Hand-over note, after the visit to the regional fire service

They want a tracked firefighting robot with a water cannon, driven by radio, for warehouses, tunnels and tank farms where they no longer send crews in. They will run the machines from their own stations and pay for every repair, so their fitters must reach the battery, electronics and running gear with ordinary tools and buy wearing parts over the counter. We plan 200 a year.

**Getting there**
- Parked: at most 1,800 mm long, 950 wide and 1,450 high. Ready to work: at most 650 kg.
- At least 1.3 m/s on the flat, over rubble 90 mm high.
- A short pull of 4.5 kN to free snagged hoses.
- Three hours of mixed work per charge, from the stations' 48 V chargers.

**Water**
- Two 80 mm hoses with GB 12514.3 quick couplings. The robot carries the male half, with a nose 88 mm across. Supply is up to 12 bar at the couplings.
- At least 70 L/s when aimed 30 degrees up or higher, thrown 70 m.
- Aim from level to 75 degrees up, and 80 degrees to each side.
- It must not tip at any aim, or skid on wet concrete, with nobody near it.

**Seeing**
- A view from at least 1.5 m above ground, with gas and temperature readings.

**Conditions**
- IP65, radiant heat close to the fire, and winter storage in unheated stations.
- A stop or a lost radio link must leave it safe, with water still available for its own protection.

**Money**
They will pay about €90,000. We need a making cost below €45,000, without large tooling bills.

**Our shop**
We have machining, plate and sheet work, welding, painting, electrical assembly and a test yard. Regular suppliers do castings, forgings, mouldings, extrusions, gears, springs, heat treatment, plating and circuit boards.

**Design reasoning**

**What the jet and the hoses load**

I design for 80 L/s at 10 bar in the nozzle. The jet leaves at √(2 × 10⁶ / 1000) = 44.7 m/s, so its reaction is 80 × 44.7 = 3.6 kN. I estimate the robot at 550 kg, or 5.4 kN. The jet is therefore two thirds of the weight, and that governs the layout.

**Keeping a 550 kg machine on its tracks**

1. **A throttle that follows the aim.** The jet's axis is 630 mm above ground and each track's middle is 340 mm from the centreline. A full level jet to the side tips with 3.6 × 0.63 = 2.3 kN·m, against 5.4 × 0.34 = 1.8 kN·m. Ballast doesn't solve it: at the brief's limits of 650 kg and 950 mm the hold is 6.4 × 0.40 = 2.6 kN·m, a factor of only 1.1. So a DN100 butterfly valve sits ahead of the cannon. It allows 55 L/s level, 63 at 15 degrees and full flow from 30 degrees up, where the reaction also presses the robot down.
   - Holding moment at 30 degrees, aimed to the side: 5.4 × 0.34 + 1.8 × 0.49 = 2.7 kN·m, against 3.1 × 0.63 = 2.0. The factor is 1.4.
   - Friction needed: 3.1 / (5.4 + 1.8) = 0.43.
   - The actuator gives 40 N·m; flow and stem friction ask an estimated 26. On a stop or a lost link it returns to 30 degrees open on its own capacitor. It never shuts, so cooling water stays available.

2. **One swivel design, used twice.** Pan and tilt share housing, worm, wheel, spigot and motor, which halves the spares. A self-locking worm replaces a brake; its hold under the jet's vibration is to be tested. The motor gives 4.2 × 56 × 0.45, about 105 N·m, at the axis.
   - Pan: the jet passes 15 mm beside the axis, 3,600 × 0.015 = 54 N·m, plus seal friction.
   - Tilt: the jet passes through the axis. About 18 kg at no more than 0.3 m asks 53 N·m.
   - Water thrust at 12 bar on 85 mm is 6.8 kN, of the 7.5 that its 61917 bearing may take; the jet's side load has still to be added.

3. **A fixed throat with a sliding sleeve.** A cone in the nozzle leaves 1,900 mm² open, which sets the flow. A 750 N actuator slides the outer sleeve 25 mm between jet and fog.

**Bringing two hoses in**

4. **Jointed legs into one pipe.** Each hose meets two ball joints, one for up and down and one for sideways, of 25 degrees each way, so a dragged hose levers less on the hull. Each leg has a check valve. The pipe is 114.3 × 3 mm stainless; 12 bar gives 1.2 × 114.3 / 6 = 23 MPa. A drain plug in the manifold is there against frost.

**Pulling and riding**

5. **Motors lengthwise.** Two motors in line with the sprockets, each 238 mm long with brake and encoder, need 476 mm before any reduction. A hull at the 950 mm limit has 588 mm inside, which leaves 56 mm a side for a 28:1 reducer. So each 3 kW motor lies along the hull and drives through a right-angle gearbox.
   - The 4.5 kN pull asks 2,250 × 0.1375 = 309 N·m a side. The drive gives 250 continuous and 500 peak; the gearbox is rated for 600.
   - The 16 N·m brakes hold about 16 × 28 = 448 N·m, against 214 from the jet.
   - The sprocket's shaft has two 6209 bearings of its own, so track tension stays out of the gearbox.

6. **Sprung wheels.** Rigid wheels would put much of the weight on one stone. Each side has three trailing arms and a front bogie that also carries the idler. Springs are 59 N/mm on the first two arms and 130 on the bogie and last arm. The damper brackets are solid S355, since full bump brings 11 kN, 85 mm out from the rails and up to 85 mm beside the bracket's middle.

**Reaching the insides**

7. **A sealed hull under a loose cover.** The hull is welded S235, 6 mm sides and 5 mm belly, with gasketed lids. The red cover parts at the pan axis, so its front half comes off for the battery with the cannon in place. Sixteen cells give 51.2 V and 100 Ah.

8. **Electronics on the belly hatch.** The control board and the traction controllers come down with it, and it is the controllers' heat sink. It is 8 mm S355 inside a wear ring that stands 0.6 mm lower, with countersunk screws.

9. **A mast that lifts 550 mm.** A fixed camera at 1.5 m breaks the 1,450 mm height limit. A Tr16 × 4 screw gives 400 N, against less than 180 N for all that it lifts. It locks itself only above a friction of 4 / (π × 14) = 0.09, and greased bronze gives about 0.1: it needs a brake unless it holds when shaken.

10. **Leads.** Those to the cannon run in conduits whose free arches follow pan and tilt. The head's lead is a spiral cord in the mast's shroud.

**Processes that hold the price**

Pressing dies for the cover would be spread over only 200 sets a year, so hull and cover are laser-cut and bent. Three identical sand-cast elbows serve the waterway. Tracks, dampers, bearings, motors, valves and cameras are bought.

**Making**
- Hull: laser, bend, weld; then tap the rails and bore the drive seats, so welding can't move them.
- Arms and bogies: cut from thicker plate, faced to 20 mm, bored.
- Pivot pins and drive shafts: turned, with hardened and ground running surfaces.
- Wheels, hubs, inlet joints and nozzle: turned.
- Swivel housings: milled, with the stepped bore turned in one chucking.

**Assembly**
1. Fit the tail's switches and charging socket, battery, drives and sprockets; close the lids.
2. Fit the waterway, mast base and cover.
3. Fit arms, bogies, dampers and rollers; work the tracks on with the idlers drawn back.
4. Fit inlet legs, cannon, nozzle and mast.
5. Plug in the leads and raise the belly hatch.

For service, an outer wheel comes off after its cap and one nut; for an inner one the track and the arm or bogie come off first. A swivel lifts off whole after its leads and twelve nuts.

**Check against the brief**
- Size: met. 1,600 × 830 × 1,290 mm parked; about 1,630 long with nozzle and legs level.
- Mass: open. I estimate 550 kg before the explosion protection, for which 100 kg is left; whether that is enough has to be worked out, and the robot weighed.
- Speed: met, 107 rpm × 0.864 m = 1.54 m/s.
- Rubble: to be tested. The wear ring is 109 mm up at rest. At the wheels the springs add up to 2 × (2 × 55 + 121 + 76) = 614 N/mm, so twice the weight of a 650 kg robot, 12.8 kN, sinks it by (12.8 − 5.4) / 0.614 = 12 mm and leaves 97. Only a hard landing reaches full bump, about 20 mm down; at 109 − 20 = 89 mm a 90 mm stone then scrapes the ring, which is there for that. The miss stays open: cutting the bogie's bump from 15 mm to 13 would leave about 92.
- Pull of 4.5 kN: torque met for short pulls; 3.6 kN continuous. It needs a friction of 4.5 / 5.4 = 0.83, so grip is to be tested and will fail on wet ground. Ballast up to 650 kg would still leave 4.5 / 6.4 = 0.70, so my question to the fire service is how much pull they need in the wet.
- Three hours: to be tested; 5.1 kWh allows a mean of 1.7 kW with the cells fully emptied; what mixed work draws has to be worked out.
- Hose couplings: met.
- 48 V charging: socket and fuse fitted; to be tested with the stations' chargers, which must suit a 51.2 V lithium iron phosphate pack. Below 0 °C such cells mustn't be charged, so an unheated station needs a pack heater, which isn't in the model yet.
- 70 L/s: to be tested; estimate 77 with 12 bar at the couplings.
- 70 m throw: to be tested; estimate 85 m at 80 L/s.
- Aim: met, 3 degrees down to 90 up and 90 to each side. Lower, the aiming camera would strike the deck.
- Tipping: to be tested. The factor is 1.4 by calculation to the side; straight ahead the robot would tip over its last road wheels, and that margin hangs on the centre of mass, still to be worked out. Skidding: to be tested on wet concrete.
- View: met, lens at 1,714 mm. Gas and temperature sensors are in the head.
- IP65: to be tested. The gas detector sits behind open holes and the lift motor under the vented cover, so both must be bought to IP65.
- Radiant heat: to be tested; a sprinkler gives about 2 L/s.
- Frost: drain fitted, but in a branch: 54 − 40 = 14 mm of water stays in the level pipe, and more in the hanging legs. Both need drains at their lowest points; complete emptying is then to be tested.
- Stop and lost link: arrangement in place; both stop channels, the throttle's return and the radio's reach in tunnels to be tested.
- Repairs: partly met. Battery, electronics and running gear come apart with ordinary tools, but the belly hatch needs a pit or a lift. Tracks, bearings, shaft seals, O-rings and dampers are bought parts; sprockets, springs, wheel tyres, gaskets and worm gears must come from us. With each station's first robot we supply a jack and stands that carry 650 kg and leave the hatch free. Before the first delivery we place a stock of those five kinds of part with a parts dealer at our own expense, which ties up money. Service times are to be tested.
- Cost: not costed; that has to be done against the €45,000 before release. Bent sheet, one elbow and one swivel design serve it. The spigot works against it, since most of its hollow bar is turned away.
- Open weak spot: a level jet gets only 55 L/s. The brief sets no flow there, so I have to ask the fire service whether it is enough.
- Explosive gas: missed. The robot isn't rated for it, though some bought units are flameproof, so tank farms need a gas limit for entry. Gas can also drift to a robot already at work, so everything live on it, battery and drives included, must be explosion-protected for the zones it will enter; the added cost, mass and room in the hull have to be worked out.

The model below doesn't have the explosion protection, the pack heater or the added drains yet, and I hold back its release for these and the costing.

design.py (build123d, millimetres) builds the pieces and their assembly, and ends with product, the parts list, where each made piece names the folder of its shop programs. Its other words: bodies: what moves as one, the first standing still; joins: how the copies of a body hold; joints: a tree, each at 0 in the pose drawn; stops: copies that meet at the end of a range; loops: pins that close a linkage; couples: gears, screws, belts and cables; springs: their two ends; cables: drawn only; order: each copy with the way it comes from, and how far; show: about six seconds of the product at work; bends: pressed aside as the other moves; yearly: how many are made in a year; spec: the ratings, loads, sizes and flows of such a product; drives: what moves each axis; tools: tool points with their payload. Part 1 of 6:

FILE: design.py
"""Tracked firefighting robot with a water monitor and a lifting sensor mast. The nose points to -x, the left side to -y."""

import math
from collections import defaultdict
from contextlib import contextmanager
from functools import cache

from build123d import *


# ---------------------------------------------------------------- sizes

PITCH = {3: 0.5, 4: 0.7, 5: 0.8, 6: 1, 8: 1.25, 10: 1.5, 12: 1.75, 16: 2}  # ISO metric coarse
CLEAR = {3: 3.4, 4: 4.5, 5: 5.5, 6: 6.6, 8: 9, 10: 11, 12: 13.5, 16: 17.5}
G34 = (26.44, 1.814)  # G3/4 pipe thread, ISO 228
PRESS, N7, P9 = 0.09, -0.02, -0.04  # interference of hubs in the arms; seats of pressed bearings; keyways in shafts
RING_LEAD = 17  # degrees of a lead-in for an O-ring: 15 to 20 in ISO 3601-2
SIDES = (-1, 1)

# Hull
HULL_HALF, HULL_WALL, BELLY_T, BELLY_R = 240, 6, 5, 6
HULL_IN = HULL_HALF - HULL_WALL
NOSE_X, TAIL_X, BELLY_Z, HULL_TOP, COAMING_Z = -465, 725, 115, 310, 335
FLOOR_Z = BELLY_Z + BELLY_T
BELLY = [(NOSE_X, HULL_TOP), (NOSE_X, 200), (-410, BELLY_Z), (660, BELLY_Z), (TAIL_X, 180), (TAIL_X, 275), (692, 308)]
TOP_T, FRAME_T, LID_T, LID_LAP = 18, 16, 10, 26  # top plate and belly frame are thick enough for blind screw holes
GASKET_T, GASKET_SET = 1.5, 1.2  # free and squeezed
HATCHES = {"front": (-414, -62, 206, 8), "rear": (132, 604, 204, 8), "belly": (-16, 472, 192, 6)}  # from, to, half width, screws
HATCH_T, HATCH_GASKET_T, HATCH_GASKET_SET = 8, 3, 2.4  # S355: 150 MPa with the robot's weight on one stone
GUARD_T, GUARD_W, SUNK_D = 6, 18, 2.24 * 6  # a wear ring round the belly hatch, whose screws are countersunk to ISO 10642
LID_Z, HATCH_Z = HULL_TOP + GASKET_SET + LID_T, FLOOR_Z - HATCH_GASKET_SET
BULKHEAD_T, BULKHEAD_X, PORTAL_X, LEAD_Y, LEAD_Z = 8, -58, 104, {"plus": -105, "minus": -140, "bus": 120}, 276  # each of the battery's leads has a grommet of its own
BOSS_D, BOSS_H, STUD_HOLE = 24, 14, 8  # floor bosses; the hole that clears a weld stud's collar
RAIL_T, RAIL_X, UPPER_RAIL, LOWER_RAIL, RAIL_PAD_Z = 15, (-362, 500), (217, 260), (168, 213), 296
RAIL_Y = HULL_HALF + RAIL_T
EYE_SEAL = 1.5  # a bonded seal under each towing eye
EYE_AT, ISOLATOR_AT, STOP_AT, SOCKET_AT = (168, 230), (-66, 228), (0, 240), (78, 228)  # y and z on the tail plate
FUSE_Y = {"Converter fuse": -25, "Charge fuse": 25}  # sealed holders in the slope under the tail plate, changed from outside
BRIDGE_GLANDS = [(8, -195), (34, -164), (48, -204), (30, 185)]  # M20 x 1.5
LID_GLANDS = [(310, -135), (345, -188), (520, -110), (520, 110), (260, 170), (310, -100)]  # M16 x 1.5
BREATHER_AT, BILGE_AT = (-130, -150), (440, -150)  # over the battery; a drain plug in the belly hatch

# Deck cover
SHEET, SHEET_R = 2, 2
COVER_IN, COVER_NOSE, COVER_TAIL, DECK_Z = HULL_HALF + 1, -467.5, 636, 450
LIP_Z, DECK_X, PLINTH_X, TAIL_Z, TUNNEL_HALF = 335, (-290, 290), 517, 381, 72
COVER_SCREWS, COVER_SCREW_Z = (-330, -150, 90, 210, 450), 324
HOOD_HALF, HOOD_Z, HOOD_END, HOOD_FLARE, RIDGE_HALF = 130, 394, -335, 163, 70
LAMP_AT, DRIVE_CAMERA_AT, RANGER_AT = (98, 360), (26, 349), (-32, 349)  # y and z on the nose
PAN_X, SEAM_GAP = 30, 0.5  # the cover parts on the pan axis, so that its front half slides off with the monitor in place
SEAM_X, SEAM_SCREWS = (PAN_X - SEAM_GAP, PAN_X + SEAM_GAP), [(PAN_X + 10, s * 230) for s in SIDES]
CONDUIT_AT, AERIAL_AT, BEACON_AT = (PAN_X, -188), (562, 176), (208, 352)
DECK_RING = (208, 158, 194)  # outside, bore, screw circle
POST_D, DECK_POSTS = 14, [(263, s * 86) for s in SIDES]  # two screws in the deck
NAME_PLATE, NAME_PLATE_X, RATING_PLATE, RATING_PLATE_X, LABEL_T = (45, 310), -223, (68, 100), (426, 545), 1

# Running gear: x and z of each axis
TRACK_Y, TRACK_W, BAND_T, LUG_H, HORN_H, TRACK_PITCH = 340, 150, 14, 14, 22, 72
WHEEL_D, IDLER_D, ROLLER_D, TYRE_T = 116, 144, 84, 5
WHEEL_Z = LUG_H + BAND_T + WHEEL_D / 2
WHEEL_IN, WHEEL_OUT, DISH_Z, NUT_Z = 33, 68, 58, 51  # from the middle of the track
HORN_IN, HORN_OUT = 20, WHEEL_IN - 1.5  # the guide horns run against the wheels' flanks, and stay 10 clear of the arms
CAP_D, CAP_PCD, ROLLER_CAP_D, ROLLER_CAP_PCD, CAP_H = 70, 48, 60, 44, 11
ARM_PIVOTS, ARM_WHEEL, ARM_EYE = [(-176, 214), (54, 214), (284, 214)], (136, WHEEL_Z - 214), (131, -64)
BOGIE_PIVOT, BOGIE_WHEEL, BOGIE_IDLER, BOGIE_EYE = (-266, 174), (-96, WHEEL_Z - 174), (-184, 99), (-61, 53)
BOGIE_CLAMP = (-98, -30)
IDLER_REACH, IDLER_ANGLE = math.hypot(*BOGIE_IDLER), math.degrees(math.atan2(BOGIE_IDLER[1], BOGIE_IDLER[0]))
IDLER_TRAVEL, IDLER_TAKE_UP, IDLER_NECK = 30, 24, 44  # inward to fit the track; outward to take up 40 mm of its length
ADJUSTER_WINDOW, ADJUSTER_L, ADJUSTER_SEAT = (120, 144), 100, 15  # the track adjuster in the bogie's fork, and where its rod ends in the hub
ADJUSTER_HOLE = ADJUSTER_L + ADJUSTER_SEAT - IDLER_NECK / 2 + 1
ARM_T, HUB_HALF, HUB_SEAT, PIVOT_D, PIVOT_HALF, PIVOT_SEAT, PIVOT_PCD = 20, 31, 58, 84, 26, 50, 62
PIN_D, PIN_FLANGE, PIN_PCD, BUSH_Z, MOUNT_T = 25, 96, 76, 18, 12  # pivot pin and bushes
PIVOT_SEAL = (38, 48, 4)  # shaft, seat and width of the lip seal that closes each greased pivot toward the hull
CAP_LIP, PIN_NIPPLE_Z, PIN_WAY = (40, 44.8, 3.5), -48, 8  # the cap's lip carries an O-ring; grease goes through the pin, under the cap and out past the bushes
WHEEL_EYE_D = 72  # the arm's eye between the twin wheels: at its stop the last one stays 8 off the sprocket
EYE_PIN, EYE_BUSH, CLEVIS_W = 10, 12, 30  # the dampers turn in bushes on ISO 7379 shoulder screws
ARM_W, ARM_BEVEL, BEVEL_RUN, BEVEL_OFF = 40, 2.5, (48, 134), 1.5  # the edges of an arm's bar are bevelled along this run
DAMPER_Z, DAMPER_L, FRONT_DAMPER_X = 295, 145, -178
FRONT_DAMPER_L = math.dist((FRONT_DAMPER_X, DAMPER_Z), (BOGIE_PIVOT[0] + BOGIE_EYE[0], BOGIE_PIVOT[1] + BOGIE_EYE[1]))
DAMPER_END, BUMP, SHORT_BUMP, REBOUND = 86, 29, 15, 9  # the short bump is the bogie's, and keeps the last arm off the sprocket
BUFFER_D, BUFFER_BORE, BUFFER_SQUEEZE = 27, 16, 6  # a polyurethane buffer takes the last of the short bump, with up to 5.5 kN
SPRING_D, SPRING_TOP, SPRING_L = 48, 27, 91
COILS = {"Spring": (7, 6, 13), "End spring": (8, 5, 9)}  # wire, active coils and preload: 59 N/mm, and 130 N/mm against the track's pull on the bogie and the jet's on the last arm
BRACKET_SET, BRACKET_SCREWS = 48, [(x, z) for x in (-15, 15) for z in (188, 230, 248)]  # class 10.9: the bogie's slanted damper twists the first bracket on them
BRACKET_W, BRACKET_T, BRACKET_H = 50, 25, 30  # a solid angle of S355: it yields at 25 kN, and spring, buffer and damper bring 11
BEAM_T, BEAM_H, BEAM_SLOT, FRONT_EYE = 25, 36, (24, 7), FRONT_DAMPER_X - ARM_PIVOTS[0][0] - ARM_EYE[0]
ROLLER_X, ROLLER_Z, CARRIER_Z, CARRIER_SCREW, JACK_Y = (26, 294), 365, (266, 312), (34, 283), 251.5
SPROCKET, TEETH, SPROCKET_ROOT, SPROCKET_TIP, SPROCKET_T, SPROCKET_PCD = (588, 208), 12, 130, 143, 20, 86
SPROCKET_RECESS = (112, 208)

# Track drive
HOUSING_D, HOUSING_FLANGE, HOUSING_PCD, SEAT_T, SEAT_LEAD = 105, 152, 130, 15, 2
WALL_AT = HULL_HALF - TRACK_Y  # along the drive shaft, from the middle of the track
GEARBOX_AT = WALL_AT - HULL_WALL - SEAT_T
DRIVE_KEY, BOLT_SEAL = 45, (15.8, 1.5)  # length of the keys; counterbore that grips an O-ring round each bolt
PILOT_L, INNER_RACE = 3, GEARBOX_AT + 6  # the housing's nose centres the gearbox, and stays 2 off the floor of its recess
GEARBOX_W, GEARBOX_NOSE, DRIVE_RATIO, MOTOR_L, MOTOR_SIDE, MOTOR_PCD, BRAKE_L, BRAKE_PCD = 120, 100, 28, 170, 130, 145, 48, 112

# Battery and electrics
CELL, CELL_ROWS, CELL_GAP, POLE_X, BATTERY_X, TIE_Y = (160, 49, 116), 8, 10, 56, -238, 130
BATTERY_Z = FLOOR_Z + BOSS_H
LINER_T, SEPARATOR_T, END_PAD_T, END_PAD_SET = 1, 0.5, 4, 2.75  # no can touches another, the box or a tie rod
ROW_PITCH, CELL_Z, BOX_H = CELL[1] + SEPARATOR_T, SHEET + LINER_T, CELL[2] - 8
LIFT_Y, TIE_L = 80, 155  # two rods with eye nuts close the pack and lift it, well inside its outline
PACK_RODS = [(0, s * y) for y in (TIE_Y, LIFT_Y) for s in SIDES]
CONNECTOR, CONNECTOR_NOSE, CONNECTOR_AT, CONNECTOR_WAY = (55, 53, 25), 27, (125, 30), 13  # each half of the pack's plug, their place on its lid, and their two contacts
CONNECTOR_SCREWS = [(s * 22, 28) for s in SIDES]
STACK_HALF = (ROW_PITCH * CELL_ROWS - SEPARATOR_T) / 2
BOX_HALF = (CELL[0] + CELL_GAP / 2 + LINER_T + SHEET + 0.2, STACK_HALF + END_PAD_SET + SHEET)
TAP_HOLES = [(x, -74) for x in (-119, -51, 51, 119)]  # the cell taps run between the pads and the links, and come up here
PAD_T, PAD_SET, BATTERY_LID_T = 12, 8.5, 10  # foam pads, free and squeezed
BATTERY_LID_Z, TRAY_Z = BATTERY_Z + CELL_Z + CELL[2] + PAD_SET, HATCH_Z + BOSS_H
TRAY_T, TRAY_X, TRAY_HALF, TRAY_SCREWS = 5, (-11, 236), 187, [(x, y) for x in (2, 222) for y in (-170, 170)]
BOARD_SIZE, BOARD_AT, BOARD_HOLES, STANDOFF_H = (190, 150), (112, -108), [(x, y) for x in (-90, 0, 90) for y in (-70, 0, 70)], 10
PLUGS = {  # on the control board: the sockets differ in series or in number of poles; only the two bus sockets are alike, and they may be swapped
    "supply": (72, 66), "stop": (70, 38), "pan": (-86, 45), "tilt": (-86, 17), "mast": (-86, -18), "sleeve": (-86, -50),
    "lamps": (86, 17), "beacons": (86, -17), "valve": (86, -37), "contactor": (86, -55),
    "left bus": (28, 22), "right bus": (28, 12), "battery": (28, 2), "throttle": (28, -12), "radio": (28, -26),
    "video": (-42, -68), "head": (-17, -68), "drive camera": (16, -68), "ranger": (38, -68), "pressure": (60, -68),
}
UNITS = {  # place, body, and how far the two fixing ears stand from the middle
    "Radio": ((71, 25), (100, 80, 28), 57),
    "Converter": ((71, 135), (100, 75, 40), 57),
    "Contactor": ((190, 70), (52, 56, 62), 33),
    "Fuse": ((BATTERY_X + 100, 165), (62, 30, 24), 38),
    "Battery manager": ((BATTERY_X, 0), (160, 100, 20), 88),
    "Traction controller": ((355, 43), (180, 78, 58), 99),
    "Gas detector": ((0, 0), (56, 130, 44), 0),
}
TRAY_UNITS = ("Radio", "Converter", "Contactor")

# Waterway
BORE, TUBE_D, ELBOW_R, ELBOW_RUN, WELD_BEVEL = 74, 86, 58, 68, 0.6
PAN_Z, PAN, TILT = 560, -3, 24
SWIVEL_D, SWIVEL_H, SWIVEL_PCD, NECK_H = 146, 83, 134, 12
SWIVEL_SCREWS = [30 * k for k in range(-7, 2)]  # none under the pipe
SPIGOT_D, SPIGOT_BORE, SPIGOT_FOOT, SPIGOT_FLANGE, SPIGOT_PCD, SEAT_H = 85, 72, -104, 156, 138, 12
SPIGOT_NECK, SPIGOT_LEAD, RACE_D, RACE_W, PLUG_D = 92, 4, 110, 13, 122
WHEEL_TOP, CLIP_T = -32, 3  # a circlip keeps the worm wheel and the lower race on the spigot, and the upper race stands on it
UPPER_RACE = WHEEL_TOP + CLIP_T
V_RING_H, V_RING_SEAT = 9, 106  # a V-90A is 11 high free and is fitted at 9, on a shoulder of the spigot
LOWER_RACE, THRUST_D, THRUST_W = -79, 120, 18  # a 61917 bearing takes the water's thrust, 6.8 kN of the 7.5 that it may
WATER_RING, PLUG_RING, MOTOR_SEAL = -8.3, -5.5, (47, 1.6)  # O-rings on the spigot, round the plug and under the motor
MODULE, WHEEL_TEETH, WORM_D, WORM_AT, FACE_W, WORM_HALF = 2, 56, 32, (72.12, -46), 14, 20
WORM_LEAD, WORM_TURNS = math.pi * MODULE, WHEEL_TEETH  # turns of the worm for one of the housing
WORM_ANGLE = math.degrees(math.atan(WORM_LEAD / (math.pi * WORM_D)))
WORM_BOX, GEAR_MOTOR_HOLES = (-45, 62, 31), 25  # knob face, motor face, half height
WORM_RACE, WORM_END, WORM_SEAL = -28, WORM_BOX[0] - 14, (12, 22, 4)  # shoulder of the 6301 bearing, knob end, shaft seal
TANG, TANG_SLOT = 8, 8.2  # the gear motor's tang, and its slot in the worm
JUNCTION_X, JUNCTION_Y, JUNCTION_SCREWS = -105, (-72, 50), [(y, z) for y in (-48, 40) for z in (-74, -10)]
JUNCTION_GLAND, LID_GLAND_AT, JUNCTION_LID_T = (-88, -58), [(-22, -43), (14, -43)], 5
JUNCTION_DEPTH, JUNCTION_SEAL, TERMINAL_H, TERMINAL_SCREWS = 28, 0.8, 14, [(-10, -43), (2, -43)]
GLAND_ELBOW = (18, 26)  # height and reach of a conduit's swivel elbow
RETURN_R, TILT_Y, SPRINKLER_Y, BOSS_TOP = 77, 55, 145, 50
TILT_Z = NECK_H + ELBOW_R
RETURN_Y = TILT_Y - SPIGOT_FOOT + SEAT_H
SEAT_Z = PAN_Z + SPIGOT_FOOT - SEAT_H
THROTTLE_X, THROTTLE_REST, THROTTLE_BELT = (140, 220), 30, 122  # a butterfly valve that falls back to 30 degrees open: Kv 70, 50 L/s at 12 bar
THROTTLE_STEM, THROTTLE_PAD, THROTTLE_PCD, THROTTLE_SQUARE = 16, 100, 50, 11  # its pad is F05 to ISO 5211
THROTTLE_CASE, THROTTLE_CASE_H = (-80, 90, -52, 52), 80  # its actuator
PIPE_D, PIPE_WALL, PIPE_X, PIPE_Z = 114.3, 3, (THROTTLE_X[1], COVER_TAIL + 1), SEAT_Z - ELBOW_R  # DN100
SENSOR_AT, SENSOR_BOSS, SENSOR_L = 20, 14, 58  # a pressure sensor in the side of the pipe, ahead of the throttle
PEDESTAL_T, CHEEK_Y, PEDESTAL_SCREWS = 12, 55, [(PAN_X + x, y) for x in (-45, 0, 45) for y in (-88, 88)]
SADDLE_X, SADDLE_STUDS = 590, [(566, -82), (566, 82)]
FORK_X, SPLAY, BRANCH_L, BRANCH_D, TRUNK_D, MANIFOLD_WALL = 622, 22, 130, 96, 127, 8
DRAIN, DRAIN_AT = (12, 1.5), 110  # a plug under one branch lets the water out against frost
UNION, STUB_FLANGE, STUB_L = (84, 2), 5, 33  # M84 x 2 joins the inlet legs and the nozzle
UNION_THREAD, UNION_DEPTH, UNION_NOSE, UNION_GROOVE = 16, 14.5, 80, (76, 22, 25.3)  # from the flange: male and female thread; an O-ring on the nose seals in a plain bore, squeezed 20 %
LOCK_SLOT, LOCK_AT = (8, 4.2, 3), 10.5  # a neck is backed off half a turn at most, until its two dog-point screws drop into these level slots
MOUTH_D, MOUTH_L, MOUTH_RING = 85.8, 3.6, 1.6  # seat for an O-ring at such a thread, and how deep the ring lies
BALL_D, BALL_BORE, SOCKET_D, SOCKET_THROAT, SOCKET_RIM, DROOP, FIRST_BALL, BALL_STEP = 92, 60, 108, 85.4, 11, 25, 70, 74
DROOP_PIVOTS, SWERVE_PIVOTS, NECK_SCREW = (90, 270), (0, 180), 10
BALL_STOP = SOCKET_RIM * math.cos(math.radians(DROOP)) + SOCKET_D / 2 * math.sin(math.radians(DROOP))
BALL_SEAT, BALL_GROOVE = BALL_D + 0.3, (93.4, 12.9, 17.7)  # floor and walls of the groove, which squeezes its 4 mm ring by 19 %
PAD_D, PAD_Z, PAD_FLAT, EAR_HALF, TRUNNION_BOSS, TRUNNION_SPAN = 120, (-18, 16), 54.5, 17, 30, 116  # the ears and bosses of the pivot screws
TRUNNION_THREAD, TRUNNION_D, TRUNNION_BUSH, TRUNNION_FLOOR = (16, 1.5), 12, 14, 37.3  # each pin bears 3.6 kN at 12 bar
CHECK_AT, CHECK_T, CHECK_BORE, CHECK_LIFT, CHECK_ROOM = 73.5, 6, 64, 16, 92  # the open check valve leaves as much room as the ball's bore
COUPLING_AT, COUPLING_FOOT, COUPLING_NOSE, COUPLING_END, NOSE_D, RELEASE_TRAVEL = 99, CHECK_AT + CHECK_T + 2.5, 140, 158, 88, 10

# Grease nipple M6 to DIN 71412 A
GREASE_D = 6  # thread, major diameter
GREASE_DEEP = 5.5  # length of the thread
GREASE_AF = 7  # hexagon, across flats
GREASE_BODY = 3  # height of the hexagon
GREASE_ANGLE = 0  # the head's lean from the thread's axis
GREASE_Z = 3  # height at which the head's axis leaves the thread's
GREASE_OUT = 0  # along the head's axis to its foot
GREASE_HEAD = 6.5  # diameter of the head's bead, which the coupler grips

# Nozzle, along the jet from the tilt axis
NOZZLE_AT, COLLAR_AT, COLLAR_T, SPIDER_AT, SPIDER_T = ELBOW_RUN + STUB_FLANGE, 198, 20, 164, 12
BARREL_D, BARREL_END, SLEEVE_D, SLEEVE_AT, SLEEVE_END, SLEEVE_TRAVEL = 100, 418, 124, 305, 450, 25
BARREL_GROOVES, SLEEVE_LEAD = (BARREL_END - 60, BARREL_END - 22), 4  # for O-rings, and the lead-in for them at each end of the sleeve's bore
BASE_FLUTES, CAP_FLUTES = 110, 73  # circles of the grip flutes on the nozzle and on the sprinkler's cap
BAFFLE_D, BAFFLE_AT, BAFFLE_L = 66, 413, 25  # 1900 mm2 stay open between its cone and the barrel's lip: 80 L/s with 1.0 MPa here, about 77 with 12 bar at the couplings
FOG_TEETH, TEETH_SCREWS, BUMPER_D, BUMPER_AT = 30, (60, 180, 300), 150, 414
ACTUATOR_ROD, ACTUATOR_CAN, ACTUATOR_PIN, ACTUATOR_EYE, ACTUATOR_SCREWS = (76, 0), (64, -60), 365, 85, [(72, -14), (54, -50)]
CASE_X, CASE_HALF, CASE_END, VISOR = (-164, -78), 45, 300, 20
CAMERA, CAMERA_THREAD, WINDOW_T, WINDOW_SEAT = (64, 85.6, 56), (62, 1.5), 3, 12.2

# Mast
MAST_AT, BAR_AT, BAR, MAST_STROKE = (395, -135), (438, -210), (40, 25), 550
MAST_PLATE_T, FOOT_H, COLUMN_D, COLUMN_WALL, COLUMN_TOP, ROD_D, ROD_WALL = 5, 20, 60, 3, 1078, 32, 3
ROD_LEAD = 3  # the lead-in at the rod's foot, over which the cap's wiper goes on
MAST_Z = DECK_Z + MAST_PLATE_T
BASE_H, BASE_PCD, FOOT_PCD, NUT_AT, SCREW_LEAD = DECK_Z - LID_Z, 102, 72, 482, 4
SHROUD_X, SHROUD_HALF, SHROUD_KNEE, SHROUD_PEAK, SHROUD_TAIL = (368, 499), 30, 926, (337, 1081), 1046
POST_X, POST_TOP, POST_T, SHROUD_SCREWS = (460, 503), 1083, 4, [(490, 608 + 138 * k) for k in range(4)]
GUIDE_Z, GUIDE_H, CROSS_Z, CROSS_T = (892, 1040), 25, 1089, 10
HEAD_AT, HEAD_FLOOR_T = (408, -135, 1118), 4
HEAD_L, HEAD_END, HEAD_WAIST, HEAD_EAVE, HEAD_TOP, LENS_Z = 100, 55, 115, 87, 105, 46  # half length, half widths, heights
HEAD_LUGS = [(x, y) for x in (-80, 80) for y in (-58.2, 58.2)]
PROBE_AT, PROBE_THREAD = (44, 15), (6, 0.5)  # the gas detector's temperature probe, beside the front lens


# ---------------------------------------------------------------- sketches and features

BOTTOM = (Align.CENTER, Align.CENTER, Align.MIN)
CUT = Mode.SUBTRACT
UP, DOWN, FORE, AFT = (0, 0, 1), (0, 0, -1), (-1, 0, 0), (1, 0, 0)
HOME, FLIP = Location(), Rot(180, 0, 0)


def C(size):
    """Marks a corner of an outline as chamfered; a plain number rounds it."""
    return -size


def outline(points):
    """A sketch through corners (x, y) or (x, y, radius or chamfer)."""
    corners, runs = [Vector(p[0], p[1]) for p in points], []
    for k, (p, point) in enumerate(zip(corners, points)):
        size = point[2] if len(point) > 2 else 0
        a, b = (corners[k - 1] - p).normalized(), (corners[(k + 1) % len(corners)] - p).normalized()
        half = math.radians(a.get_angle(b)) / 2
        back = size / math.tan(half) if size > 0 else -size
        runs.append((p + a * back, p + (a + b).normalized() * (size / math.sin(half) - size) if size > 0 else None, p + b * back))
    edges = []
    for (start, middle, end), following in zip(runs, runs[1:] + runs[:1]):
        if (start - end).length > 1e-6:
            edges.append(Edge.make_three_point_arc(start, middle, end) if middle else Edge.make_line(start, end))
        if (end - following[0]).length > 1e-6:
            edges.append(Edge.make_line(end, following[0]))
    return Face(Wire(edges))


def section(*points):
    """The half section of a round piece, through (diameter, z) or (diameter, z, radius or chamfer)."""
    return Plane.XZ * outline([(p[0] / 2, *p[1:]) for p in points])


def oblong(x0, x1, y0, y1, r=0):
    return outline([(x0, y0, r), (x1, y0, r), (x1, y1, r), (x0, y1, r)])


def keyway(length, width):
    half = (width + P9) / 2
    return oblong(-length / 2, length / 2, -half, half, half)


def hexagon(across):
    return outline([polar(across / math.sqrt(3), 60 * k) for k in range(6)])


def polar(r, angle):
    return r * math.cos(math.radians(angle)), r * math.sin(math.radians(angle))


def lead_in(length):
    """By how much a diameter changes along a lead-in for an O-ring."""
    return round(2 * length * math.tan(math.radians(RING_LEAD)), 1)


def frame(origin, z, x=None):
    return Location(Plane(origin, x, z) if x else Plane(origin, z_dir=z))


def ring(pcd, count, z=0, start=0):
    return [Pos(*polar(pcd / 2, start + 360 * k / count), z) for k in range(count)]


def spots(points, z=0):
    return [Pos(x, y, z) for x, y in points]


def radial(d, z, angle):
    """A place on a cylinder that looks outward."""
    return Rot(0, 0, angle) * frame((d / 2, 0, z), AFT, DOWN)


def plate(sketch, z0, z1, at=HOME, mode=Mode.ADD):
    extrude(at * Pos(0, 0, z0) * sketch, z1 - z0, dir=Plane(at).z_dir, mode=mode)


def block(x0, x1, y0, y1, z0, z1, r=0, mode=Mode.ADD):
    plate(oblong(x0, x1, y0, y1, r), z0, z1, mode=mode)


def disc(d, z0, z1, *places, mode=Mode.ADD):
    with Locations(*[p * Pos(0, 0, z0) for p in places or [HOME]]):
        Cylinder(d / 2, z1 - z0, align=BOTTOM, mode=mode)


def hole(d, depth, *places):
    disc(d, -depth, 0, *places, mode=CUT)


def tap(d, depth, *places):
    """A blind tapped hole, drilled two pitches deeper."""
    hole(d, depth, *places)
    hole(round(d - PITCH[d] + 0.01, 1), depth + 2 * PITCH[d], *places)


def folded(t, r, inside, base, *flaps):
    """Bent sheet. base and each flap are the corners of an outer face; a flap is (number of the face it hangs on, corners), and is bent along its first edge."""
    faces = [[Vector(p) for p in corners] for corners in (base, *(f[1] for f in flaps))]
    normals = [(f[1] - f[0]).cross(f[2] - f[1]).normalized() for f in faces]
    normals = [n * math.copysign(1, n.dot(f[0] - Vector(inside))) for n, f in zip(normals, faces)]
    bends = []
    for k, (parent, _) in enumerate(flaps, 1):
        angle = normals[parent].get_angle(normals[k])
        bends.append((parent, k, faces[k][0], normals[parent].cross(normals[k]).normalized(), angle, (r + t) * math.tan(math.radians(angle / 2))))
    for parent, k, origin, axis, _, back in bends:
        for face, away in ((parent, normals[parent].cross(axis)), (k, axis.cross(normals[k]))):
            kept = []
            for p, q in zip(faces[face], faces[face][1:] + faces[face][:1]):
                a, b = (p - origin).dot(away) - back, (q - origin).dot(away) - back
                kept += [p] * (a > -1e-6) + ([p + (q - p) * (a / (a - b))] if a * b < -1e-9 else [])
            faces[face] = kept
    solids = [Solid.extrude(Face(Wire.make_polygon(f)), n * -t) for f, n in zip(faces, normals)]
    for parent, k, origin, axis, angle, back in bends:
        toe, heel = origin + normals[parent].cross(axis) * back, origin + axis.cross(normals[k]) * back
        spans = [[(p - origin).dot(axis) for p in faces[face] if (p - line).cross(axis).length < 1e-4] for face, line in ((parent, toe), (k, heel))]
        a, b, down = toe + axis * max(map(min, spans)), toe + axis * min(map(max, spans)), normals[parent] * -t
        solids.append(Solid.revolve(Face(Wire.make_polygon([a, b, b + down, a + down])), angle, Axis(toe - normals[parent] * (r + t), axis)))
    return solids[0].fuse(*solids[1:], tol=1e-5).clean()


def bent_strip(profile, y0, y1, inside, t=SHEET, r=SHEET_R):
    """Sheet from y0 to y1 whose outer face follows a profile in x and z."""
    faces = [[(a[0], y0, a[1]), (a[0], y1, a[1]), (b[0], y1, b[1]), (b[0], y0, b[1])] for a, b in zip(profile, profile[1:])]
    return folded(t, r, (inside[0], (y0 + y1) / 2, inside[1]), faces[0], *enumerate(faces[1:]))


def on_line(a, b, x):
    return a[1] + (b[1] - a[1]) * (x - a[0]) / (b[0] - a[0])


def glacis_z(x):
    return on_line((COVER_NOSE, LIP_Z), (DECK_X[0], DECK_Z), x)


def slope_z(x):
    return on_line((DECK_X[1], DECK_Z), (COVER_TAIL, TAIL_Z), x)


def on_tail(y, z, x=TAIL_X):
    return frame((x, y, z), AFT, UP)


def on_nose(y, z, x=COVER_NOSE):
    return frame((x, y, z), FORE, UP)


def under_tail(y):
    (x0, z0), (x1, z1) = BELLY[3:5]
    return frame(((x0 + x1) / 2 + 2, y, (z0 + z1) / 2 + 2), (z1 - z0, 0, x0 - x1), PORT)


def hatch_outline(hatch, lap=0):
    x0, x1, half, _ = HATCHES[hatch]
    return oblong(x0 - lap, x1 + lap, -half - lap, half + lap, 10 if lap else 5)


def lid_screws(hatch):
    x0, x1, half, d = HATCHES[hatch]
    x0, x1, half = x0 - LID_LAP / 2, x1 + LID_LAP / 2, half + LID_LAP / 2
    count = round((x1 - x0) / (13 * d))
    return [(x0 + (x1 - x0) * k / count, s * half) for k in range(count + 1) for s in SIDES] + [(x, s * half * f) for x in (x0, x1) for s in SIDES for f in (0.2, 0.6)]


def ears(unit, z=0, side=1):
    (x, y), _, reach = UNITS[unit]
    return [Pos(x + s * reach, side * y, z) for s in SIDES]


def rail_holes():
    pins = [(x + dx, z + dz) for x, z in (BOGIE_PIVOT, *ARM_PIVOTS) for dx, dz in (polar(PIN_PCD / 2, 45 + 90 * k) for k in range(4))]
    brackets = [(x + ARM_EYE[0] - BRACKET_SET + dx, z) for x, _ in ARM_PIVOTS for dx, z in BRACKET_SCREWS]
    return pins + brackets + [(x + s * CARRIER_SCREW[0], CARRIER_SCREW[1]) for x in ROLLER_X for s in SIDES]


# ---------------------------------------------------------------- hull


def make_hull_side():
    with BuildPart() as side:
        corners = [(NOSE_X, 325), *[(x, z, BELLY_R + BELLY_T) for x, z in BELLY[1:-1]], (690, HULL_TOP), (628, HULL_TOP, 3), (628, COAMING_Z, 5), (-448, COAMING_Z)]
        plate(outline(corners), 0, HULL_WALL)
        hole(HOUSING_D + 6, HULL_WALL, Pos(*SPROCKET, HULL_WALL))
        hole(CLEAR[10], HULL_WALL, *[Pos(*SPROCKET) * p for p in ring(HOUSING_PCD, 6, HULL_WALL)])
        hole(6, HULL_WALL, *spots([(x, COVER_SCREW_Z) for x in COVER_SCREWS], HULL_WALL))
    return side.part


def make_belly():
    with BuildPart() as belly:
        add(bent_strip(BELLY, -HULL_IN, HULL_IN, (0, 220), BELLY_T, BELLY_R))
        plate(hatch_outline("belly", LID_LAP + 2), BELLY_Z, FLOOR_Z, mode=CUT)
        hole(16.5, BELLY_T, *[on_tail(s * EYE_AT[0], EYE_AT[1]) for s in SIDES])
        hole(22.3, BELLY_T, on_tail(*STOP_AT))  # 22 mm panel device, IEC 60947-5-1
        hole(40.5, BELLY_T, on_tail(*ISOLATOR_AT), on_tail(*SOCKET_AT))
        hole(25.5, BELLY_T, *[under_tail(y) for y in FUSE_Y.values()])
    return belly.part


def make_top_plate():
    with BuildPart() as top:
        block(NOSE_X + BELLY_T, 688, -HULL_IN, HULL_IN, -TOP_T, 0)
        for hatch in ("front", "rear"):
            plate(hatch_outline(hatch), -TOP_T, 0, mode=CUT)
            tap(8, 11, *spots(lid_screws(hatch)))
        tap(8, 11, *spots(PEDESTAL_SCREWS))
        hole(20, TOP_T, *spots(BRIDGE_GLANDS))
    return top.part


def make_belly_frame():
    with BuildPart() as rim:
        plate(hatch_outline("belly", LID_LAP + 7), 0, FRAME_T)
        plate(hatch_outline("belly"), 0, FRAME_T, mode=CUT)
        tap(6, 11.5, *[p * FLIP for p in spots(lid_screws("belly"))])
    return rim.part


def bulkhead_blank(foot):
    top, snipe = HULL_TOP - TOP_T, C(12)
    return outline([(-HULL_IN, foot, snipe), (HULL_IN, foot, snipe), (HULL_IN, top, snipe), (-HULL_IN, top, snipe)])


def make_bulkhead():
    with BuildPart() as wall:
        plate(bulkhead_blank(FLOOR_Z), 0, BULKHEAD_T)
        hole(22, BULKHEAD_T, *spots([(y, LEAD_Z) for y in LEAD_Y.values()], BULKHEAD_T))
    return wall.part


def make_portal():
    with BuildPart() as wall:
        plate(bulkhead_blank(FLOOR_Z + FRAME_T), 0, BULKHEAD_T)
        block(-TRAY_HALF - 8, TRAY_HALF + 8, FLOOR_Z - 30, 245, 0, BULKHEAD_T, 20, CUT)
    return wall.part


def make_drive_seat():
    with BuildPart() as seat:
        plate(outline([(*polar(84, 60 * k), 24) for k in range(6)]), 0, SEAT_T)
        hole(HOUSING_D, SEAT_T, Pos(0, 0, SEAT_T))
        chamfer(seat.edges(Select.LAST).group_by(Axis.Z)[-1], SEAT_LEAD)  # leads the housing's O-ring in
        hole(CLEAR[10], SEAT_T, *ring(HOUSING_PCD, 6, SEAT_T))
        hole(*BOLT_SEAL, *[p * FLIP for p in ring(HOUSING_PCD, 6)])
    return seat.part


def make_upper_rail():
    (x0, x1), (z0, z1) = RAIL_X, UPPER_RAIL
    pads = [p for x in ROLLER_X[::-1] for p in ((x + 50, z1, 8), (x + 50, RAIL_PAD_Z, 6), (x - 50, RAIL_PAD_Z, 6), (x - 50, z1, 8))]
    with BuildPart() as rail:
        plate(outline([(x0, z0, 3), (x1, z0, 3), (x1, z1, 3), *pads, (x0, z1, 3)]), 0, RAIL_T)
        hole(8, RAIL_T, *spots([p for p in rail_holes() if p[1] > z0], RAIL_T))
    return rail.part


def make_lower_rail():
    (x0, x1), (z0, z1), x = RAIL_X, LOWER_RAIL, BOGIE_PIVOT[0]
    lobe = [(x - 60, z0, 8), (x - 42, 130, 8), (x + 42, 130, 8), (x + 60, z0, 8)]
    with BuildPart() as rail:
        plate(outline([(x0, z0, 3), *lobe, (x1, z0, 3), (x1, z1, 3), (x0, z1, 3)]), 0, RAIL_T)
        hole(8, RAIL_T, *spots([p for p in rail_holes() if p[1] < z1], RAIL_T))
    return rail.part


def make_floor_boss():
    with BuildPart() as boss:
        revolve(section((6, 0), (BOSS_D, 0), (BOSS_D, BOSS_H, C(1)), (6, BOSS_H)), Axis.Z)
    return boss.part


def lid_blank(hatch, t):
    plate(hatch_outline(hatch, LID_LAP), -t, 0)
    hole(CLEAR[HATCHES[hatch][3]], t, *spots(lid_screws(hatch)))


def make_front_lid():
    with BuildPart() as lid:
        lid_blank("front", LID_T)
        hole(20, LID_T, Pos(*BREATHER_AT))
    return lid.part


def make_rear_lid():
    with BuildPart() as lid:
        lid_blank("rear", LID_T)
        hole(16, LID_T, *spots(LID_GLANDS))
        hole(16, LID_T, *spots([(AERIAL_AT[0], s * AERIAL_AT[1]) for s in SIDES]))  # the aerials' stud feet, M16 x 1.5; their leads drop through to the radio
    return lid.part


def make_belly_hatch():
    with BuildPart() as lid:
        plate(hatch_outline("belly", LID_LAP), -HATCH_T, 0)
        with Locations(*[p * FLIP for p in spots(lid_screws("belly"), -HATCH_T)]):
            CounterSinkHole(CLEAR[6] / 2, SUNK_D / 2, HATCH_T, 90)
        hole(DRAIN[0], HATCH_T, Pos(*BILGE_AT))
    return lid.part


def make_hatch_guard():
    with BuildPart() as guard:
        plate(hatch_outline("belly", LID_LAP + 2 + GUARD_W), -GUARD_T, 0)
        plate(hatch_outline("belly", LID_LAP + 2), -GUARD_T, 0, mode=CUT)
    return guard.part


def gasket(hatch, t=GASKET_T):
    with BuildPart() as seal:
        lid_blank(hatch, t)
        plate(hatch_outline(hatch), -t, 0, mode=CUT)
    return seal.part


def make_front_gasket():
    return gasket("front")


def make_rear_gasket():
    return gasket("rear")


def make_belly_gasket():
    return gasket("belly", HATCH_GASKET_T)


# ---------------------------------------------------------------- deck cover

RING_SCREWS = [Pos(PAN_X, 0) * p for p in ring(DECK_RING[2], 8, DECK_Z, 22.5)]


def deck_holes():
    hole(DECK_RING[1] + 6, SHEET, Pos(PAN_X, 0, DECK_Z))
    hole(CLEAR[4], SHEET, *RING_SCREWS, *spots(SEAM_SCREWS, DECK_Z))
    hole(58, SHEET, Pos(*CONDUIT_AT, DECK_Z))


def make_deck():
    profile = [(COVER_NOSE, HULL_TOP), (COVER_NOSE, LIP_Z), (DECK_X[0], DECK_Z), (SEAM_X[0], DECK_Z)]
    glacis = frame((COVER_NOSE, 0, LIP_Z), (LIP_Z - DECK_Z, 0, DECK_X[0] - COVER_NOSE), (DECK_X[0] - COVER_NOSE, 0, DECK_Z - LIP_Z))
    with BuildPart() as deck:
        add(bent_strip(profile, -COVER_IN, COVER_IN, (0, HULL_TOP)))
        plate(oblong(-60, 135, -HOOD_HALF + 4, HOOD_HALF - 4, 8), -30, 5, glacis, CUT)  # room for the lamps under the hood
        deck_holes()
    return deck.part


def make_rear_deck():
    with BuildPart() as deck:
        block(SEAM_X[1], DECK_X[1], -COVER_IN, COVER_IN, DECK_Z - SHEET, DECK_Z)
        deck_holes()
        hole(CLEAR[6], SHEET, *spots(DECK_POSTS, DECK_Z))
    return deck.part


def make_deck_post():
    high = DECK_Z - SHEET - LID_Z
    with BuildPart() as post:
        plate(hexagon(POST_D), 0, high)
        tap(6, 22, FLIP)
        hole(STUD_HOLE, 1.5, FLIP)  # clears the stud's collar
        tap(6, 12, Pos(0, 0, high))
    return post.part


def label(length, width):
    with BuildPart() as sign:
        block(-length / 2, length / 2, -width / 2, width / 2, 0, LABEL_T, 3)
    return sign.part


def make_name_plate():
    return label(*NAME_PLATE)


def make_rating_plate():
    return label(*RATING_PLATE)


def make_seam_tab():
    with BuildPart() as tab:
        block(-36, 9, -8, 8, -SHEET, 0, 3)
        hole(CLEAR[4], SHEET)
    return tab.part


def cover_side(*corners):
    with BuildPart() as side:
        plate(outline([(corners[0][0], HULL_TOP), *corners, (corners[-1][0], HULL_TOP)]), 0, SHEET)
        hole(CLEAR[6], SHEET, *spots([(x, COVER_SCREW_Z) for x in COVER_SCREWS], SHEET))
        with BuildSketch():
            with Locations(*[(-280 + 105 * k, COAMING_Z + 5) for k in range(8)]):
                SlotOverall(18, 4)  # vents
        extrude(amount=SHEET, mode=CUT)
    return side.part


def make_front_cover_side():
    return cover_side((SEAM_X[0], DECK_Z), (DECK_X[0], DECK_Z), (COVER_NOSE, LIP_Z))


def make_left_cover_side():
    return cover_side((COVER_TAIL, TAIL_Z), (PLINTH_X, slope_z(PLINTH_X)), (PLINTH_X, DECK_Z), (SEAM_X[1], DECK_Z))


def make_right_cover_side():
    return cover_side((COVER_TAIL, TAIL_Z), (DECK_X[1], DECK_Z), (SEAM_X[1], DECK_Z))

def quarter(x, s):
    """The sloping rear of the cover on one side of the tunnel, from x on."""
    slope = frame((AERIAL_AT[0], s * AERIAL_AT[1], slope_z(AERIAL_AT[0])), (DECK_Z - TAIL_Z, 0, COVER_TAIL - DECK_X[1]))
    with BuildPart() as panel:
        add(bent_strip([(x, slope_z(x)), (COVER_TAIL, TAIL_Z), (COVER_TAIL, HULL_TOP)], *sorted((s * TUNNEL_HALF, s * COVER_IN)), (0, 0)))
        hole(26, SHEET, slope)
        hole(16.5, SHEET, on_tail(s * BEACON_AT[0], BEACON_AT[1], COVER_TAIL))
    return panel.part


def make_left_quarter():
    return quarter(PLINTH_X + 0.4, -1)


def make_right_quarter():
    return quarter(DECK_X[1] + 0.4, 1)


def make_plinth():
    with BuildPart() as plinth:
        add(bent_strip([(DECK_X[1], DECK_Z), (PLINTH_X, DECK_Z), (PLINTH_X, slope_z(PLINTH_X) - SHEET)], -COVER_IN, -TUNNEL_HALF, (0, 0)))
        hole(88, SHEET, Pos(*MAST_AT, DECK_Z))
        block(378, BAR_AT[0] + 24, BAR_AT[1] - 17, BAR_AT[1] + 17, DECK_Z - SHEET, DECK_Z, 4, CUT)  # guide bar and head cable
    return plinth.part


def make_tunnel():
    x0, x1, y, low = DECK_X[1], COVER_TAIL - SHEET, TUNNEL_HALF, TAIL_Z - 6
    walls = [(0, [(x0, s * y, DECK_Z), (x1, s * y, DECK_Z), (x1, s * y, low), (x0, s * y, low)]) for s in SIDES]
    with BuildPart() as tunnel:
        add(folded(SHEET, SHEET_R, (400, 0, 400), [(x0, -y, DECK_Z), (x1, -y, DECK_Z), (x1, y, DECK_Z), (x0, y, DECK_Z)], *walls))
    return tunnel.part


def make_tunnel_end():
    y, gap = TUNNEL_HALF, PIPE_D / 2 + 1
    with BuildPart() as end:
        plate(outline([(-y, HULL_TOP), (y, HULL_TOP), (y, DECK_Z, 4), (-y, DECK_Z, 4)]), 0, SHEET)
        block(-gap, gap, HULL_TOP - 60, PIPE_Z + gap, 0, SHEET, gap, CUT)
    return end.part


def hood_z(x):
    return on_line((COVER_NOSE, HOOD_Z), (HOOD_END, glacis_z(HOOD_END) + SHEET + 0.5), x)


def make_nose_hood():
    x, y, notch, low = COVER_NOSE, HOOD_HALF, HOOD_HALF - 4, LIP_Z + 1
    face = [(x, -y, HULL_TOP), (x, y, HULL_TOP), (x, y, HOOD_Z), (x, -y, HOOD_Z)]
    top = [(x, -y + 2.4, HOOD_Z), (x, y - 2.4, HOOD_Z), (HOOD_END, HOOD_FLARE - 2.4, hood_z(HOOD_END)), (HOOD_END, 2.4 - HOOD_FLARE, hood_z(HOOD_END))]
    cheeks = [(0, [(x, s * y, low), (x, s * y, HOOD_Z - 0.5), (HOOD_END, s * HOOD_FLARE, hood_z(HOOD_END) - 0.5), (HOOD_END, s * HOOD_FLARE, glacis_z(HOOD_END) + 0.6)]) for s in SIDES]
    with BuildPart() as hood:
        add(folded(SHEET, SHEET_R, (-400, 0, 340), face, (0, top), *cheeks))
        for s in SIDES:
            block(x - 1, x + SHEET + 0.1, *sorted((s * notch, s * (y + 5))), HULL_TOP - 1, low + 2, mode=CUT)  # clears the deck's lips
            hole(40.5, SHEET, on_nose(s * LAMP_AT[0], LAMP_AT[1]))
        hole(25.5, SHEET, on_nose(*DRIVE_CAMERA_AT))
        hole(18.5, SHEET, on_nose(*RANGER_AT))
    return hood.part


def make_nose_ridge():
    x0, x1, y, lift = COVER_NOSE + 5, DECK_X[0] - 5, RIDGE_HALF, SHEET + 0.2
    z0, z1 = hood_z(x0) + lift, glacis_z(x1) + lift
    flanks = [(0, [(x0, s * y, z0), (x1, s * y, z1), (HOOD_END, s * (y + 30), hood_z(HOOD_END) + lift)]) for s in SIDES]
    with BuildPart() as ridge:
        add(folded(SHEET, SHEET_R, (-380, 0, 340), [(x0, -y, z0), (x1, -y, z1), (x1, y, z1), (x0, y, z0)], *flanks))
    return ridge.part


def make_deck_ring():
    with BuildPart() as trim:
        disc(DECK_RING[0], 0, SHEET)
        hole(DECK_RING[1], SHEET, Pos(0, 0, SHEET))
        hole(CLEAR[4], SHEET, *ring(DECK_RING[2], 8, SHEET, 22.5))
    return trim.part


# ---------------------------------------------------------------- running gear

FORK = Rot(0, 0, IDLER_ANGLE)
ARM_ANGLE = math.degrees(math.atan2(ARM_WHEEL[1], ARM_WHEEL[0]))


def pivot_bores(wheel, eye):
    hole(PIVOT_SEAT, ARM_T, Pos(0, 0, ARM_T / 2))
    hole(HUB_SEAT, ARM_T, Pos(*wheel, ARM_T / 2))
    hole(EYE_BUSH, ARM_T, Pos(*eye, ARM_T / 2))


def make_swing_arm():
    (wx, wy), (ex, ey) = ARM_WHEEL, ARM_EYE
    with BuildPart() as arm:
        with BuildSketch(Plane.XY.offset(-ARM_T / 2)):
            Circle(PIVOT_D / 2)
            with Locations(ARM_WHEEL):
                Circle(WHEEL_EYE_D / 2)
            with Locations(Pos(wx / 2, wy / 2) * Rot(0, 0, ARM_ANGLE)):
                Rectangle(math.hypot(wx, wy), ARM_W)
            with Locations((ex, ey - 20)):
                SlotOverall(66, 26, rotation=90)  # lug for the damper
        extrude(amount=ARM_T)
        pivot_bores(ARM_WHEEL, ARM_EYE)
        for face in (HOME, FLIP):
            with BuildSketch(Plane(Rot(0, 0, ARM_ANGLE) * face * Pos(0, 0, ARM_T / 2))):
                with Locations(*[(sum(BEVEL_RUN) / 2, s * (ARM_W / 2 + BEVEL_OFF)) for s in SIDES]):
                    SlotCenterToCenter(BEVEL_RUN[1] - BEVEL_RUN[0], 2 * (ARM_BEVEL + BEVEL_OFF))
            extrude(amount=-ARM_BEVEL - 0.5, taper=45, mode=CUT)
    return arm.part


def make_bogie():
    along = lambda u, v, r=0: (*tuple((FORK * Pos(u, v)).position)[:2], r)
    (ex, ey), tip, throat = BOGIE_EYE, IDLER_REACH + IDLER_TAKE_UP + 8, IDLER_REACH - IDLER_TRAVEL - IDLER_NECK / 2
    web = [along(tip, 37, 6), along(150, 37, 40), (-118, -10, 50), (-128, -72), (-66, -70), (-60, -26, 16), (-24, -30), (-24, 28), (ex + 13, 30, 8), (ex + 13, ey + 8, 12), along(120, -37, 30), along(tip, -37, 6)]
    with BuildPart() as bogie:
        plate(outline(web), -ARM_T / 2, ARM_T / 2)
        disc(PIVOT_D, -ARM_T / 2, ARM_T / 2)
        disc(PIVOT_D, -ARM_T / 2, ARM_T / 2, Pos(*BOGIE_WHEEL))
        pivot_bores(BOGIE_WHEEL, BOGIE_EYE)
        hole(CLEAR[6], ARM_T, Pos(*BOGIE_CLAMP, ARM_T / 2))  # a screw clamps it on the mill
        half = IDLER_NECK / 2 + 0.2
        plate(oblong(throat, tip + 40, -half, half, 10), -ARM_T, ARM_T, FORK, CUT)  # fork for the idler's hub
        plate(oblong(*ADJUSTER_WINDOW, -19, 19, 3), -ARM_T, ARM_T, FORK, CUT)  # window for the adjuster's nuts and their spanner
        hole(10.5, ADJUSTER_HOLE, FORK * frame((throat, 0, 0), AFT))
    return bogie.part


def make_pivot_boss():
    z0, z1, (_, seal, wide) = ARM_T / 2, PIVOT_HALF, PIVOT_SEAL
    with BuildPart() as boss:
        seat = PIVOT_SEAT + PRESS
        revolve(section((32, 0.5), (seat, 0.5, C(0.8)), (seat, z0), (PIVOT_D, z0), (PIVOT_D, z1, C(1)), (seal, z1, C(0.5)), (seal, z1 - wide), (44, z1 - wide), (44, BUSH_Z), (32, BUSH_Z, C(0.5))), Axis.Z)
        hole(5, z1 - z0, *ring(PIVOT_PCD, 4, z1))
    return boss.part


def make_pivot_cap():
    bore, lip, deep = CAP_LIP
    with BuildPart() as cap:
        revolve(section((0, 3), (bore, 3), (bore, -deep), (lip, -deep, C(0.5)), (lip, 0), (PIVOT_D, 0), (PIVOT_D, 6, C(1)), (0, 6)), Axis.Z)
        hole(CLEAR[5], 6, *ring(PIVOT_PCD, 4, 6))
    return cap.part


PIN_JOURNAL, PIN_THRUST, PIN_END, SHIM_T = PIN_D - 0.11, BUSH_Z + 3.6, PIVOT_HALF + 2, 1  # the journal leaves room for 15 um of nickel, and for the bushes, which close as their bosses are pressed into the arm
PIN_STEM, PIN_LAND = 56, -PIVOT_HALF - 1
PIN_NIPPLE = radial(PIN_STEM, PIN_NIPPLE_Z, 0)


def make_pivot_pin(grinding=0):
    foot, clip, d, land = RAIL_Y - TRACK_Y, PIN_THRUST + SHIM_T, PIN_JOURNAL + grinding, PIVOT_SEAL[0] + grinding
    with BuildPart() as pin:
        revolve(section((0, foot), (PIN_FLANGE, foot), (PIN_FLANGE, foot + MOUNT_T, C(1)), (PIN_STEM, foot + MOUNT_T, 3), (PIN_STEM, PIN_LAND - 3, C(2)), (36.6, PIN_LAND - 3, 0.5), (36.6, PIN_LAND, 0.5), (land, PIN_LAND),
                        (land, -PIN_THRUST, C(0.6 + grinding / 2)), (23.6, -PIN_THRUST, 0.5), (23.6, 3 - PIN_THRUST, 0.5), (d, 3 - PIN_THRUST),
                        (d, clip), (23.9, clip), (23.9, clip + 1.3), (d, clip + 1.3), (d, PIN_END, C(1 + grinding / 2)), (0, PIN_END)), Axis.Z)  # reliefs for the grinding wheel, and a groove to DIN 471
        hole(CLEAR[8], MOUNT_T, *ring(PIN_PCD, 4, foot + MOUNT_T, 45))
        hole(PIN_WAY, PIN_END - PIN_NIPPLE_Z + 4, Pos(0, 0, PIN_END))
        hole(GREASE_WAY[0], PIN_STEM / 2, PIN_NIPPLE)
        hole(GREASE_D, 9, PIN_NIPPLE)
    return pin.part


def hub_bore():
    """Seats for two 6204 bearings, from +z down to -z."""
    half = [(47 + N7, HUB_HALF, C(0.5)), (47 + N7, HUB_HALF - 14), (41, HUB_HALF - 14), (41, HUB_HALF - 16), (28, HUB_HALF - 16)]
    return half + [(p[0], -p[1], *p[2:]) for p in half[::-1]]


def make_wheel_hub():
    seat, clip = HUB_SEAT + PRESS, -ARM_T / 2 - 0.1
    groove = [(seat, clip - 2.15), (55, clip - 2.15), (55, clip), (seat, clip)]  # to DIN 471
    with BuildPart() as hub:
        revolve(section((seat, -HUB_HALF, C(1)), *groove, (seat, ARM_T / 2), (63, ARM_T / 2), (63, HUB_HALF, C(1)), *hub_bore()), Axis.Z)
    return hub.part


def make_idler_hub():
    w = ARM_T / 2 + 0.2
    with BuildPart() as hub:
        revolve(section((63, -HUB_HALF, C(1)), (63, -w), (IDLER_NECK, -w), (IDLER_NECK, w), (63, w), (63, HUB_HALF, C(1)), *hub_bore()), Axis.Z)
        hole(10, IDLER_NECK / 2, radial(IDLER_NECK, 0, 180))
    return hub.part


def axle(collar, shoulder, d, thread):
    half = [(collar, shoulder), (d, shoulder), (d, NUT_Z - 3, C(0.5)), (thread - 2.4, NUT_Z - 3), (thread - 2.4, NUT_Z), (thread, NUT_Z), (thread, NUT_Z + 11, C(1)), (0, NUT_Z + 11)]
    with BuildPart() as shaft:
        revolve(section(*[(p[0], -p[1], *p[2:]) for p in half[::-1]], *half), Axis.Z)
    return shaft.part


def make_axle():
    return axle(25, HUB_HALF - 14, 20, 16)


def make_roller_axle():
    return axle(15, ARM_T / 2 - 8, 12, 10)


def wheel(d, bore, boss, pcd):
    """A dished wheel; its boss bears on the inner ring of the bearing."""
    with BuildPart() as part:
        revolve(section((bore, boss[0][1], C(0.5)), *boss, (d, WHEEL_IN, C(1)), (d, WHEEL_OUT, C(1.5)), (d - 9, WHEEL_OUT), (d - 15, DISH_Z), (pcd - 14, DISH_Z), (pcd - 14, NUT_Z), (bore, NUT_Z)), Axis.Z)
        tap(5, 11, *ring(pcd, 4, DISH_Z))
    return part.part


WHEEL_BOSS = [(27, HUB_HALF), (27, WHEEL_IN)]


def make_road_wheel():
    return wheel(WHEEL_D - 2 * TYRE_T, 20.05, WHEEL_BOSS, CAP_PCD)


def make_idler():
    return wheel(IDLER_D - 2 * TYRE_T, 20.05, WHEEL_BOSS, CAP_PCD)


def make_roller():
    return wheel(ROLLER_D, 12.05, [(16.5, ARM_T / 2), (16.5, ARM_T / 2 + 2), (30, ARM_T / 2 + 2, C(1)), (30, WHEEL_IN, 2)], ROLLER_CAP_PCD)


def tyre(d):
    z0, z1 = WHEEL_IN + 1, WHEEL_OUT - 1.5
    with BuildPart() as band:
        revolve(section((d - 2 * TYRE_T, z0), (d, z0, 2), (d, z1, 2), (d - 2 * TYRE_T, z1)), Axis.Z)
    return band.part


def make_wheel_tyre():
    return tyre(WHEEL_D)


def make_idler_tyre():
    return tyre(IDLER_D)


def hub_cap(d, pcd):
    with BuildPart() as cap:
        revolve(section((0, 6), (pcd - 14, 6), (pcd - 14, 0), (d, 0), (d, CAP_H, C(1.5)), (0, CAP_H)), Axis.Z)
        hole(CLEAR[5], CAP_H, *ring(pcd, 4, CAP_H))
    return cap.part


def make_wheel_cap():
    return hub_cap(CAP_D, CAP_PCD)


def make_roller_cap():
    return hub_cap(ROLLER_CAP_D, ROLLER_CAP_PCD)


def make_bracket_plate():
    with BuildPart() as foot:
        block(-BRACKET_W / 2, BRACKET_W / 2, 175, DAMPER_Z + 24, 0, BRACKET_T)
        hole(CLEAR[8], BRACKET_T, *spots(BRACKET_SCREWS, BRACKET_T))
    return foot.part


STUB_RUN = TRACK_Y - BEAM_T / 2 - RAIL_Y - BRACKET_T


def box_tube(w, h, wall, length):
    with BuildPart() as tube:
        block(-w / 2, w / 2, -h / 2, h / 2, 0, length, wall + 1)
        block(wall - w / 2, w / 2 - wall, wall - h / 2, h / 2 - wall, 0, length, 1, CUT)
    return tube.part


def make_bracket_stub():
    with BuildPart() as bar:
        block(-BRACKET_W / 2, BRACKET_W / 2, -BRACKET_H / 2, BRACKET_H / 2, 0, STUB_RUN)
    return bar.part


def beam(eyes):
    """Holds the upper eyes of dampers; x = 0 is the upright damper's."""
    h, x0 = BEAM_H / 2, min(eyes) - BEAM_H / 2 if min(eyes) else -BRACKET_SET - BRACKET_W / 2
    with BuildPart() as bar:
        plate(outline([(x0, -h, h if min(eyes) else 3), (h, -h, h), (h, h, h), (x0, h, h if min(eyes) else 3)]), -BEAM_T / 2, BEAM_T / 2)
        for x in eyes:
            plate(oblong(x - BEAM_SLOT[0], x + BEAM_SLOT[0], -BEAM_SLOT[1], BEAM_SLOT[1], BEAM_SLOT[1]), -h, h, ACROSS, CUT)
        hole(EYE_PIN, BEAM_T, *spots([(x, 0) for x in eyes], BEAM_T / 2))
    return bar.part


def make_damper_beam():
    return beam([0])


def make_twin_beam():
    return beam([0, FRONT_EYE])


def make_roller_carrier():
    """x along the hull, y out from the rail's face, z up from the rail's pad."""
    z0, z1, reach = CARRIER_Z[0] - RAIL_PAD_Z, CARRIER_Z[1] - RAIL_PAD_Z, TRACK_Y - ARM_T / 2 - RAIL_Y
    half = [(47, 0), (47, MOUNT_T, 3), (18, MOUNT_T, 8.5), (18, reach)]
    with BuildPart() as carrier:
        plate(outline(half + [(-p[0], *p[1:]) for p in half[::-1]]), z0, z1)
        block(-18, 18, -11.5, 0, 4, z1)  # lug for the jack screw
        hole(6, z1 - 4, Pos(0, JACK_Y - RAIL_Y, z1))
        with BuildSketch(Plane.XZ):
            with Locations(*[(s * CARRIER_SCREW[0], CARRIER_SCREW[1] - RAIL_PAD_Z - 3) for s in SIDES]):
                SlotCenterToCenter(6, CLEAR[8], rotation=90)
        extrude(amount=-MOUNT_T, mode=CUT)
    return carrier.part


def make_roller_post():
    with BuildPart() as post:
        plate(outline([(-26, CARRIER_Z[0] - ROLLER_Z - 4, 3), (26, CARRIER_Z[0] - ROLLER_Z - 4, 3), (26, 26, 26), (-26, 26, 26)]), -ARM_T / 2, ARM_T / 2)
        hole(28 + N7, 8, Pos(0, 0, ARM_T / 2), FLIP * Pos(0, 0, ARM_T / 2))  # seats for 6001 bearings
        hole(24, ARM_T, Pos(0, 0, ARM_T / 2))
    return post.part


def coil_spring(name):
    with BuildPart() as coil:
        round_tube(SPRING_D, COILS[name][0], 0, SPRING_L)
    return coil.part


def make_spring():
    return coil_spring("Spring")


def make_end_spring():
    return coil_spring("End spring")


ACROSS = Rot(90, 0, 0)
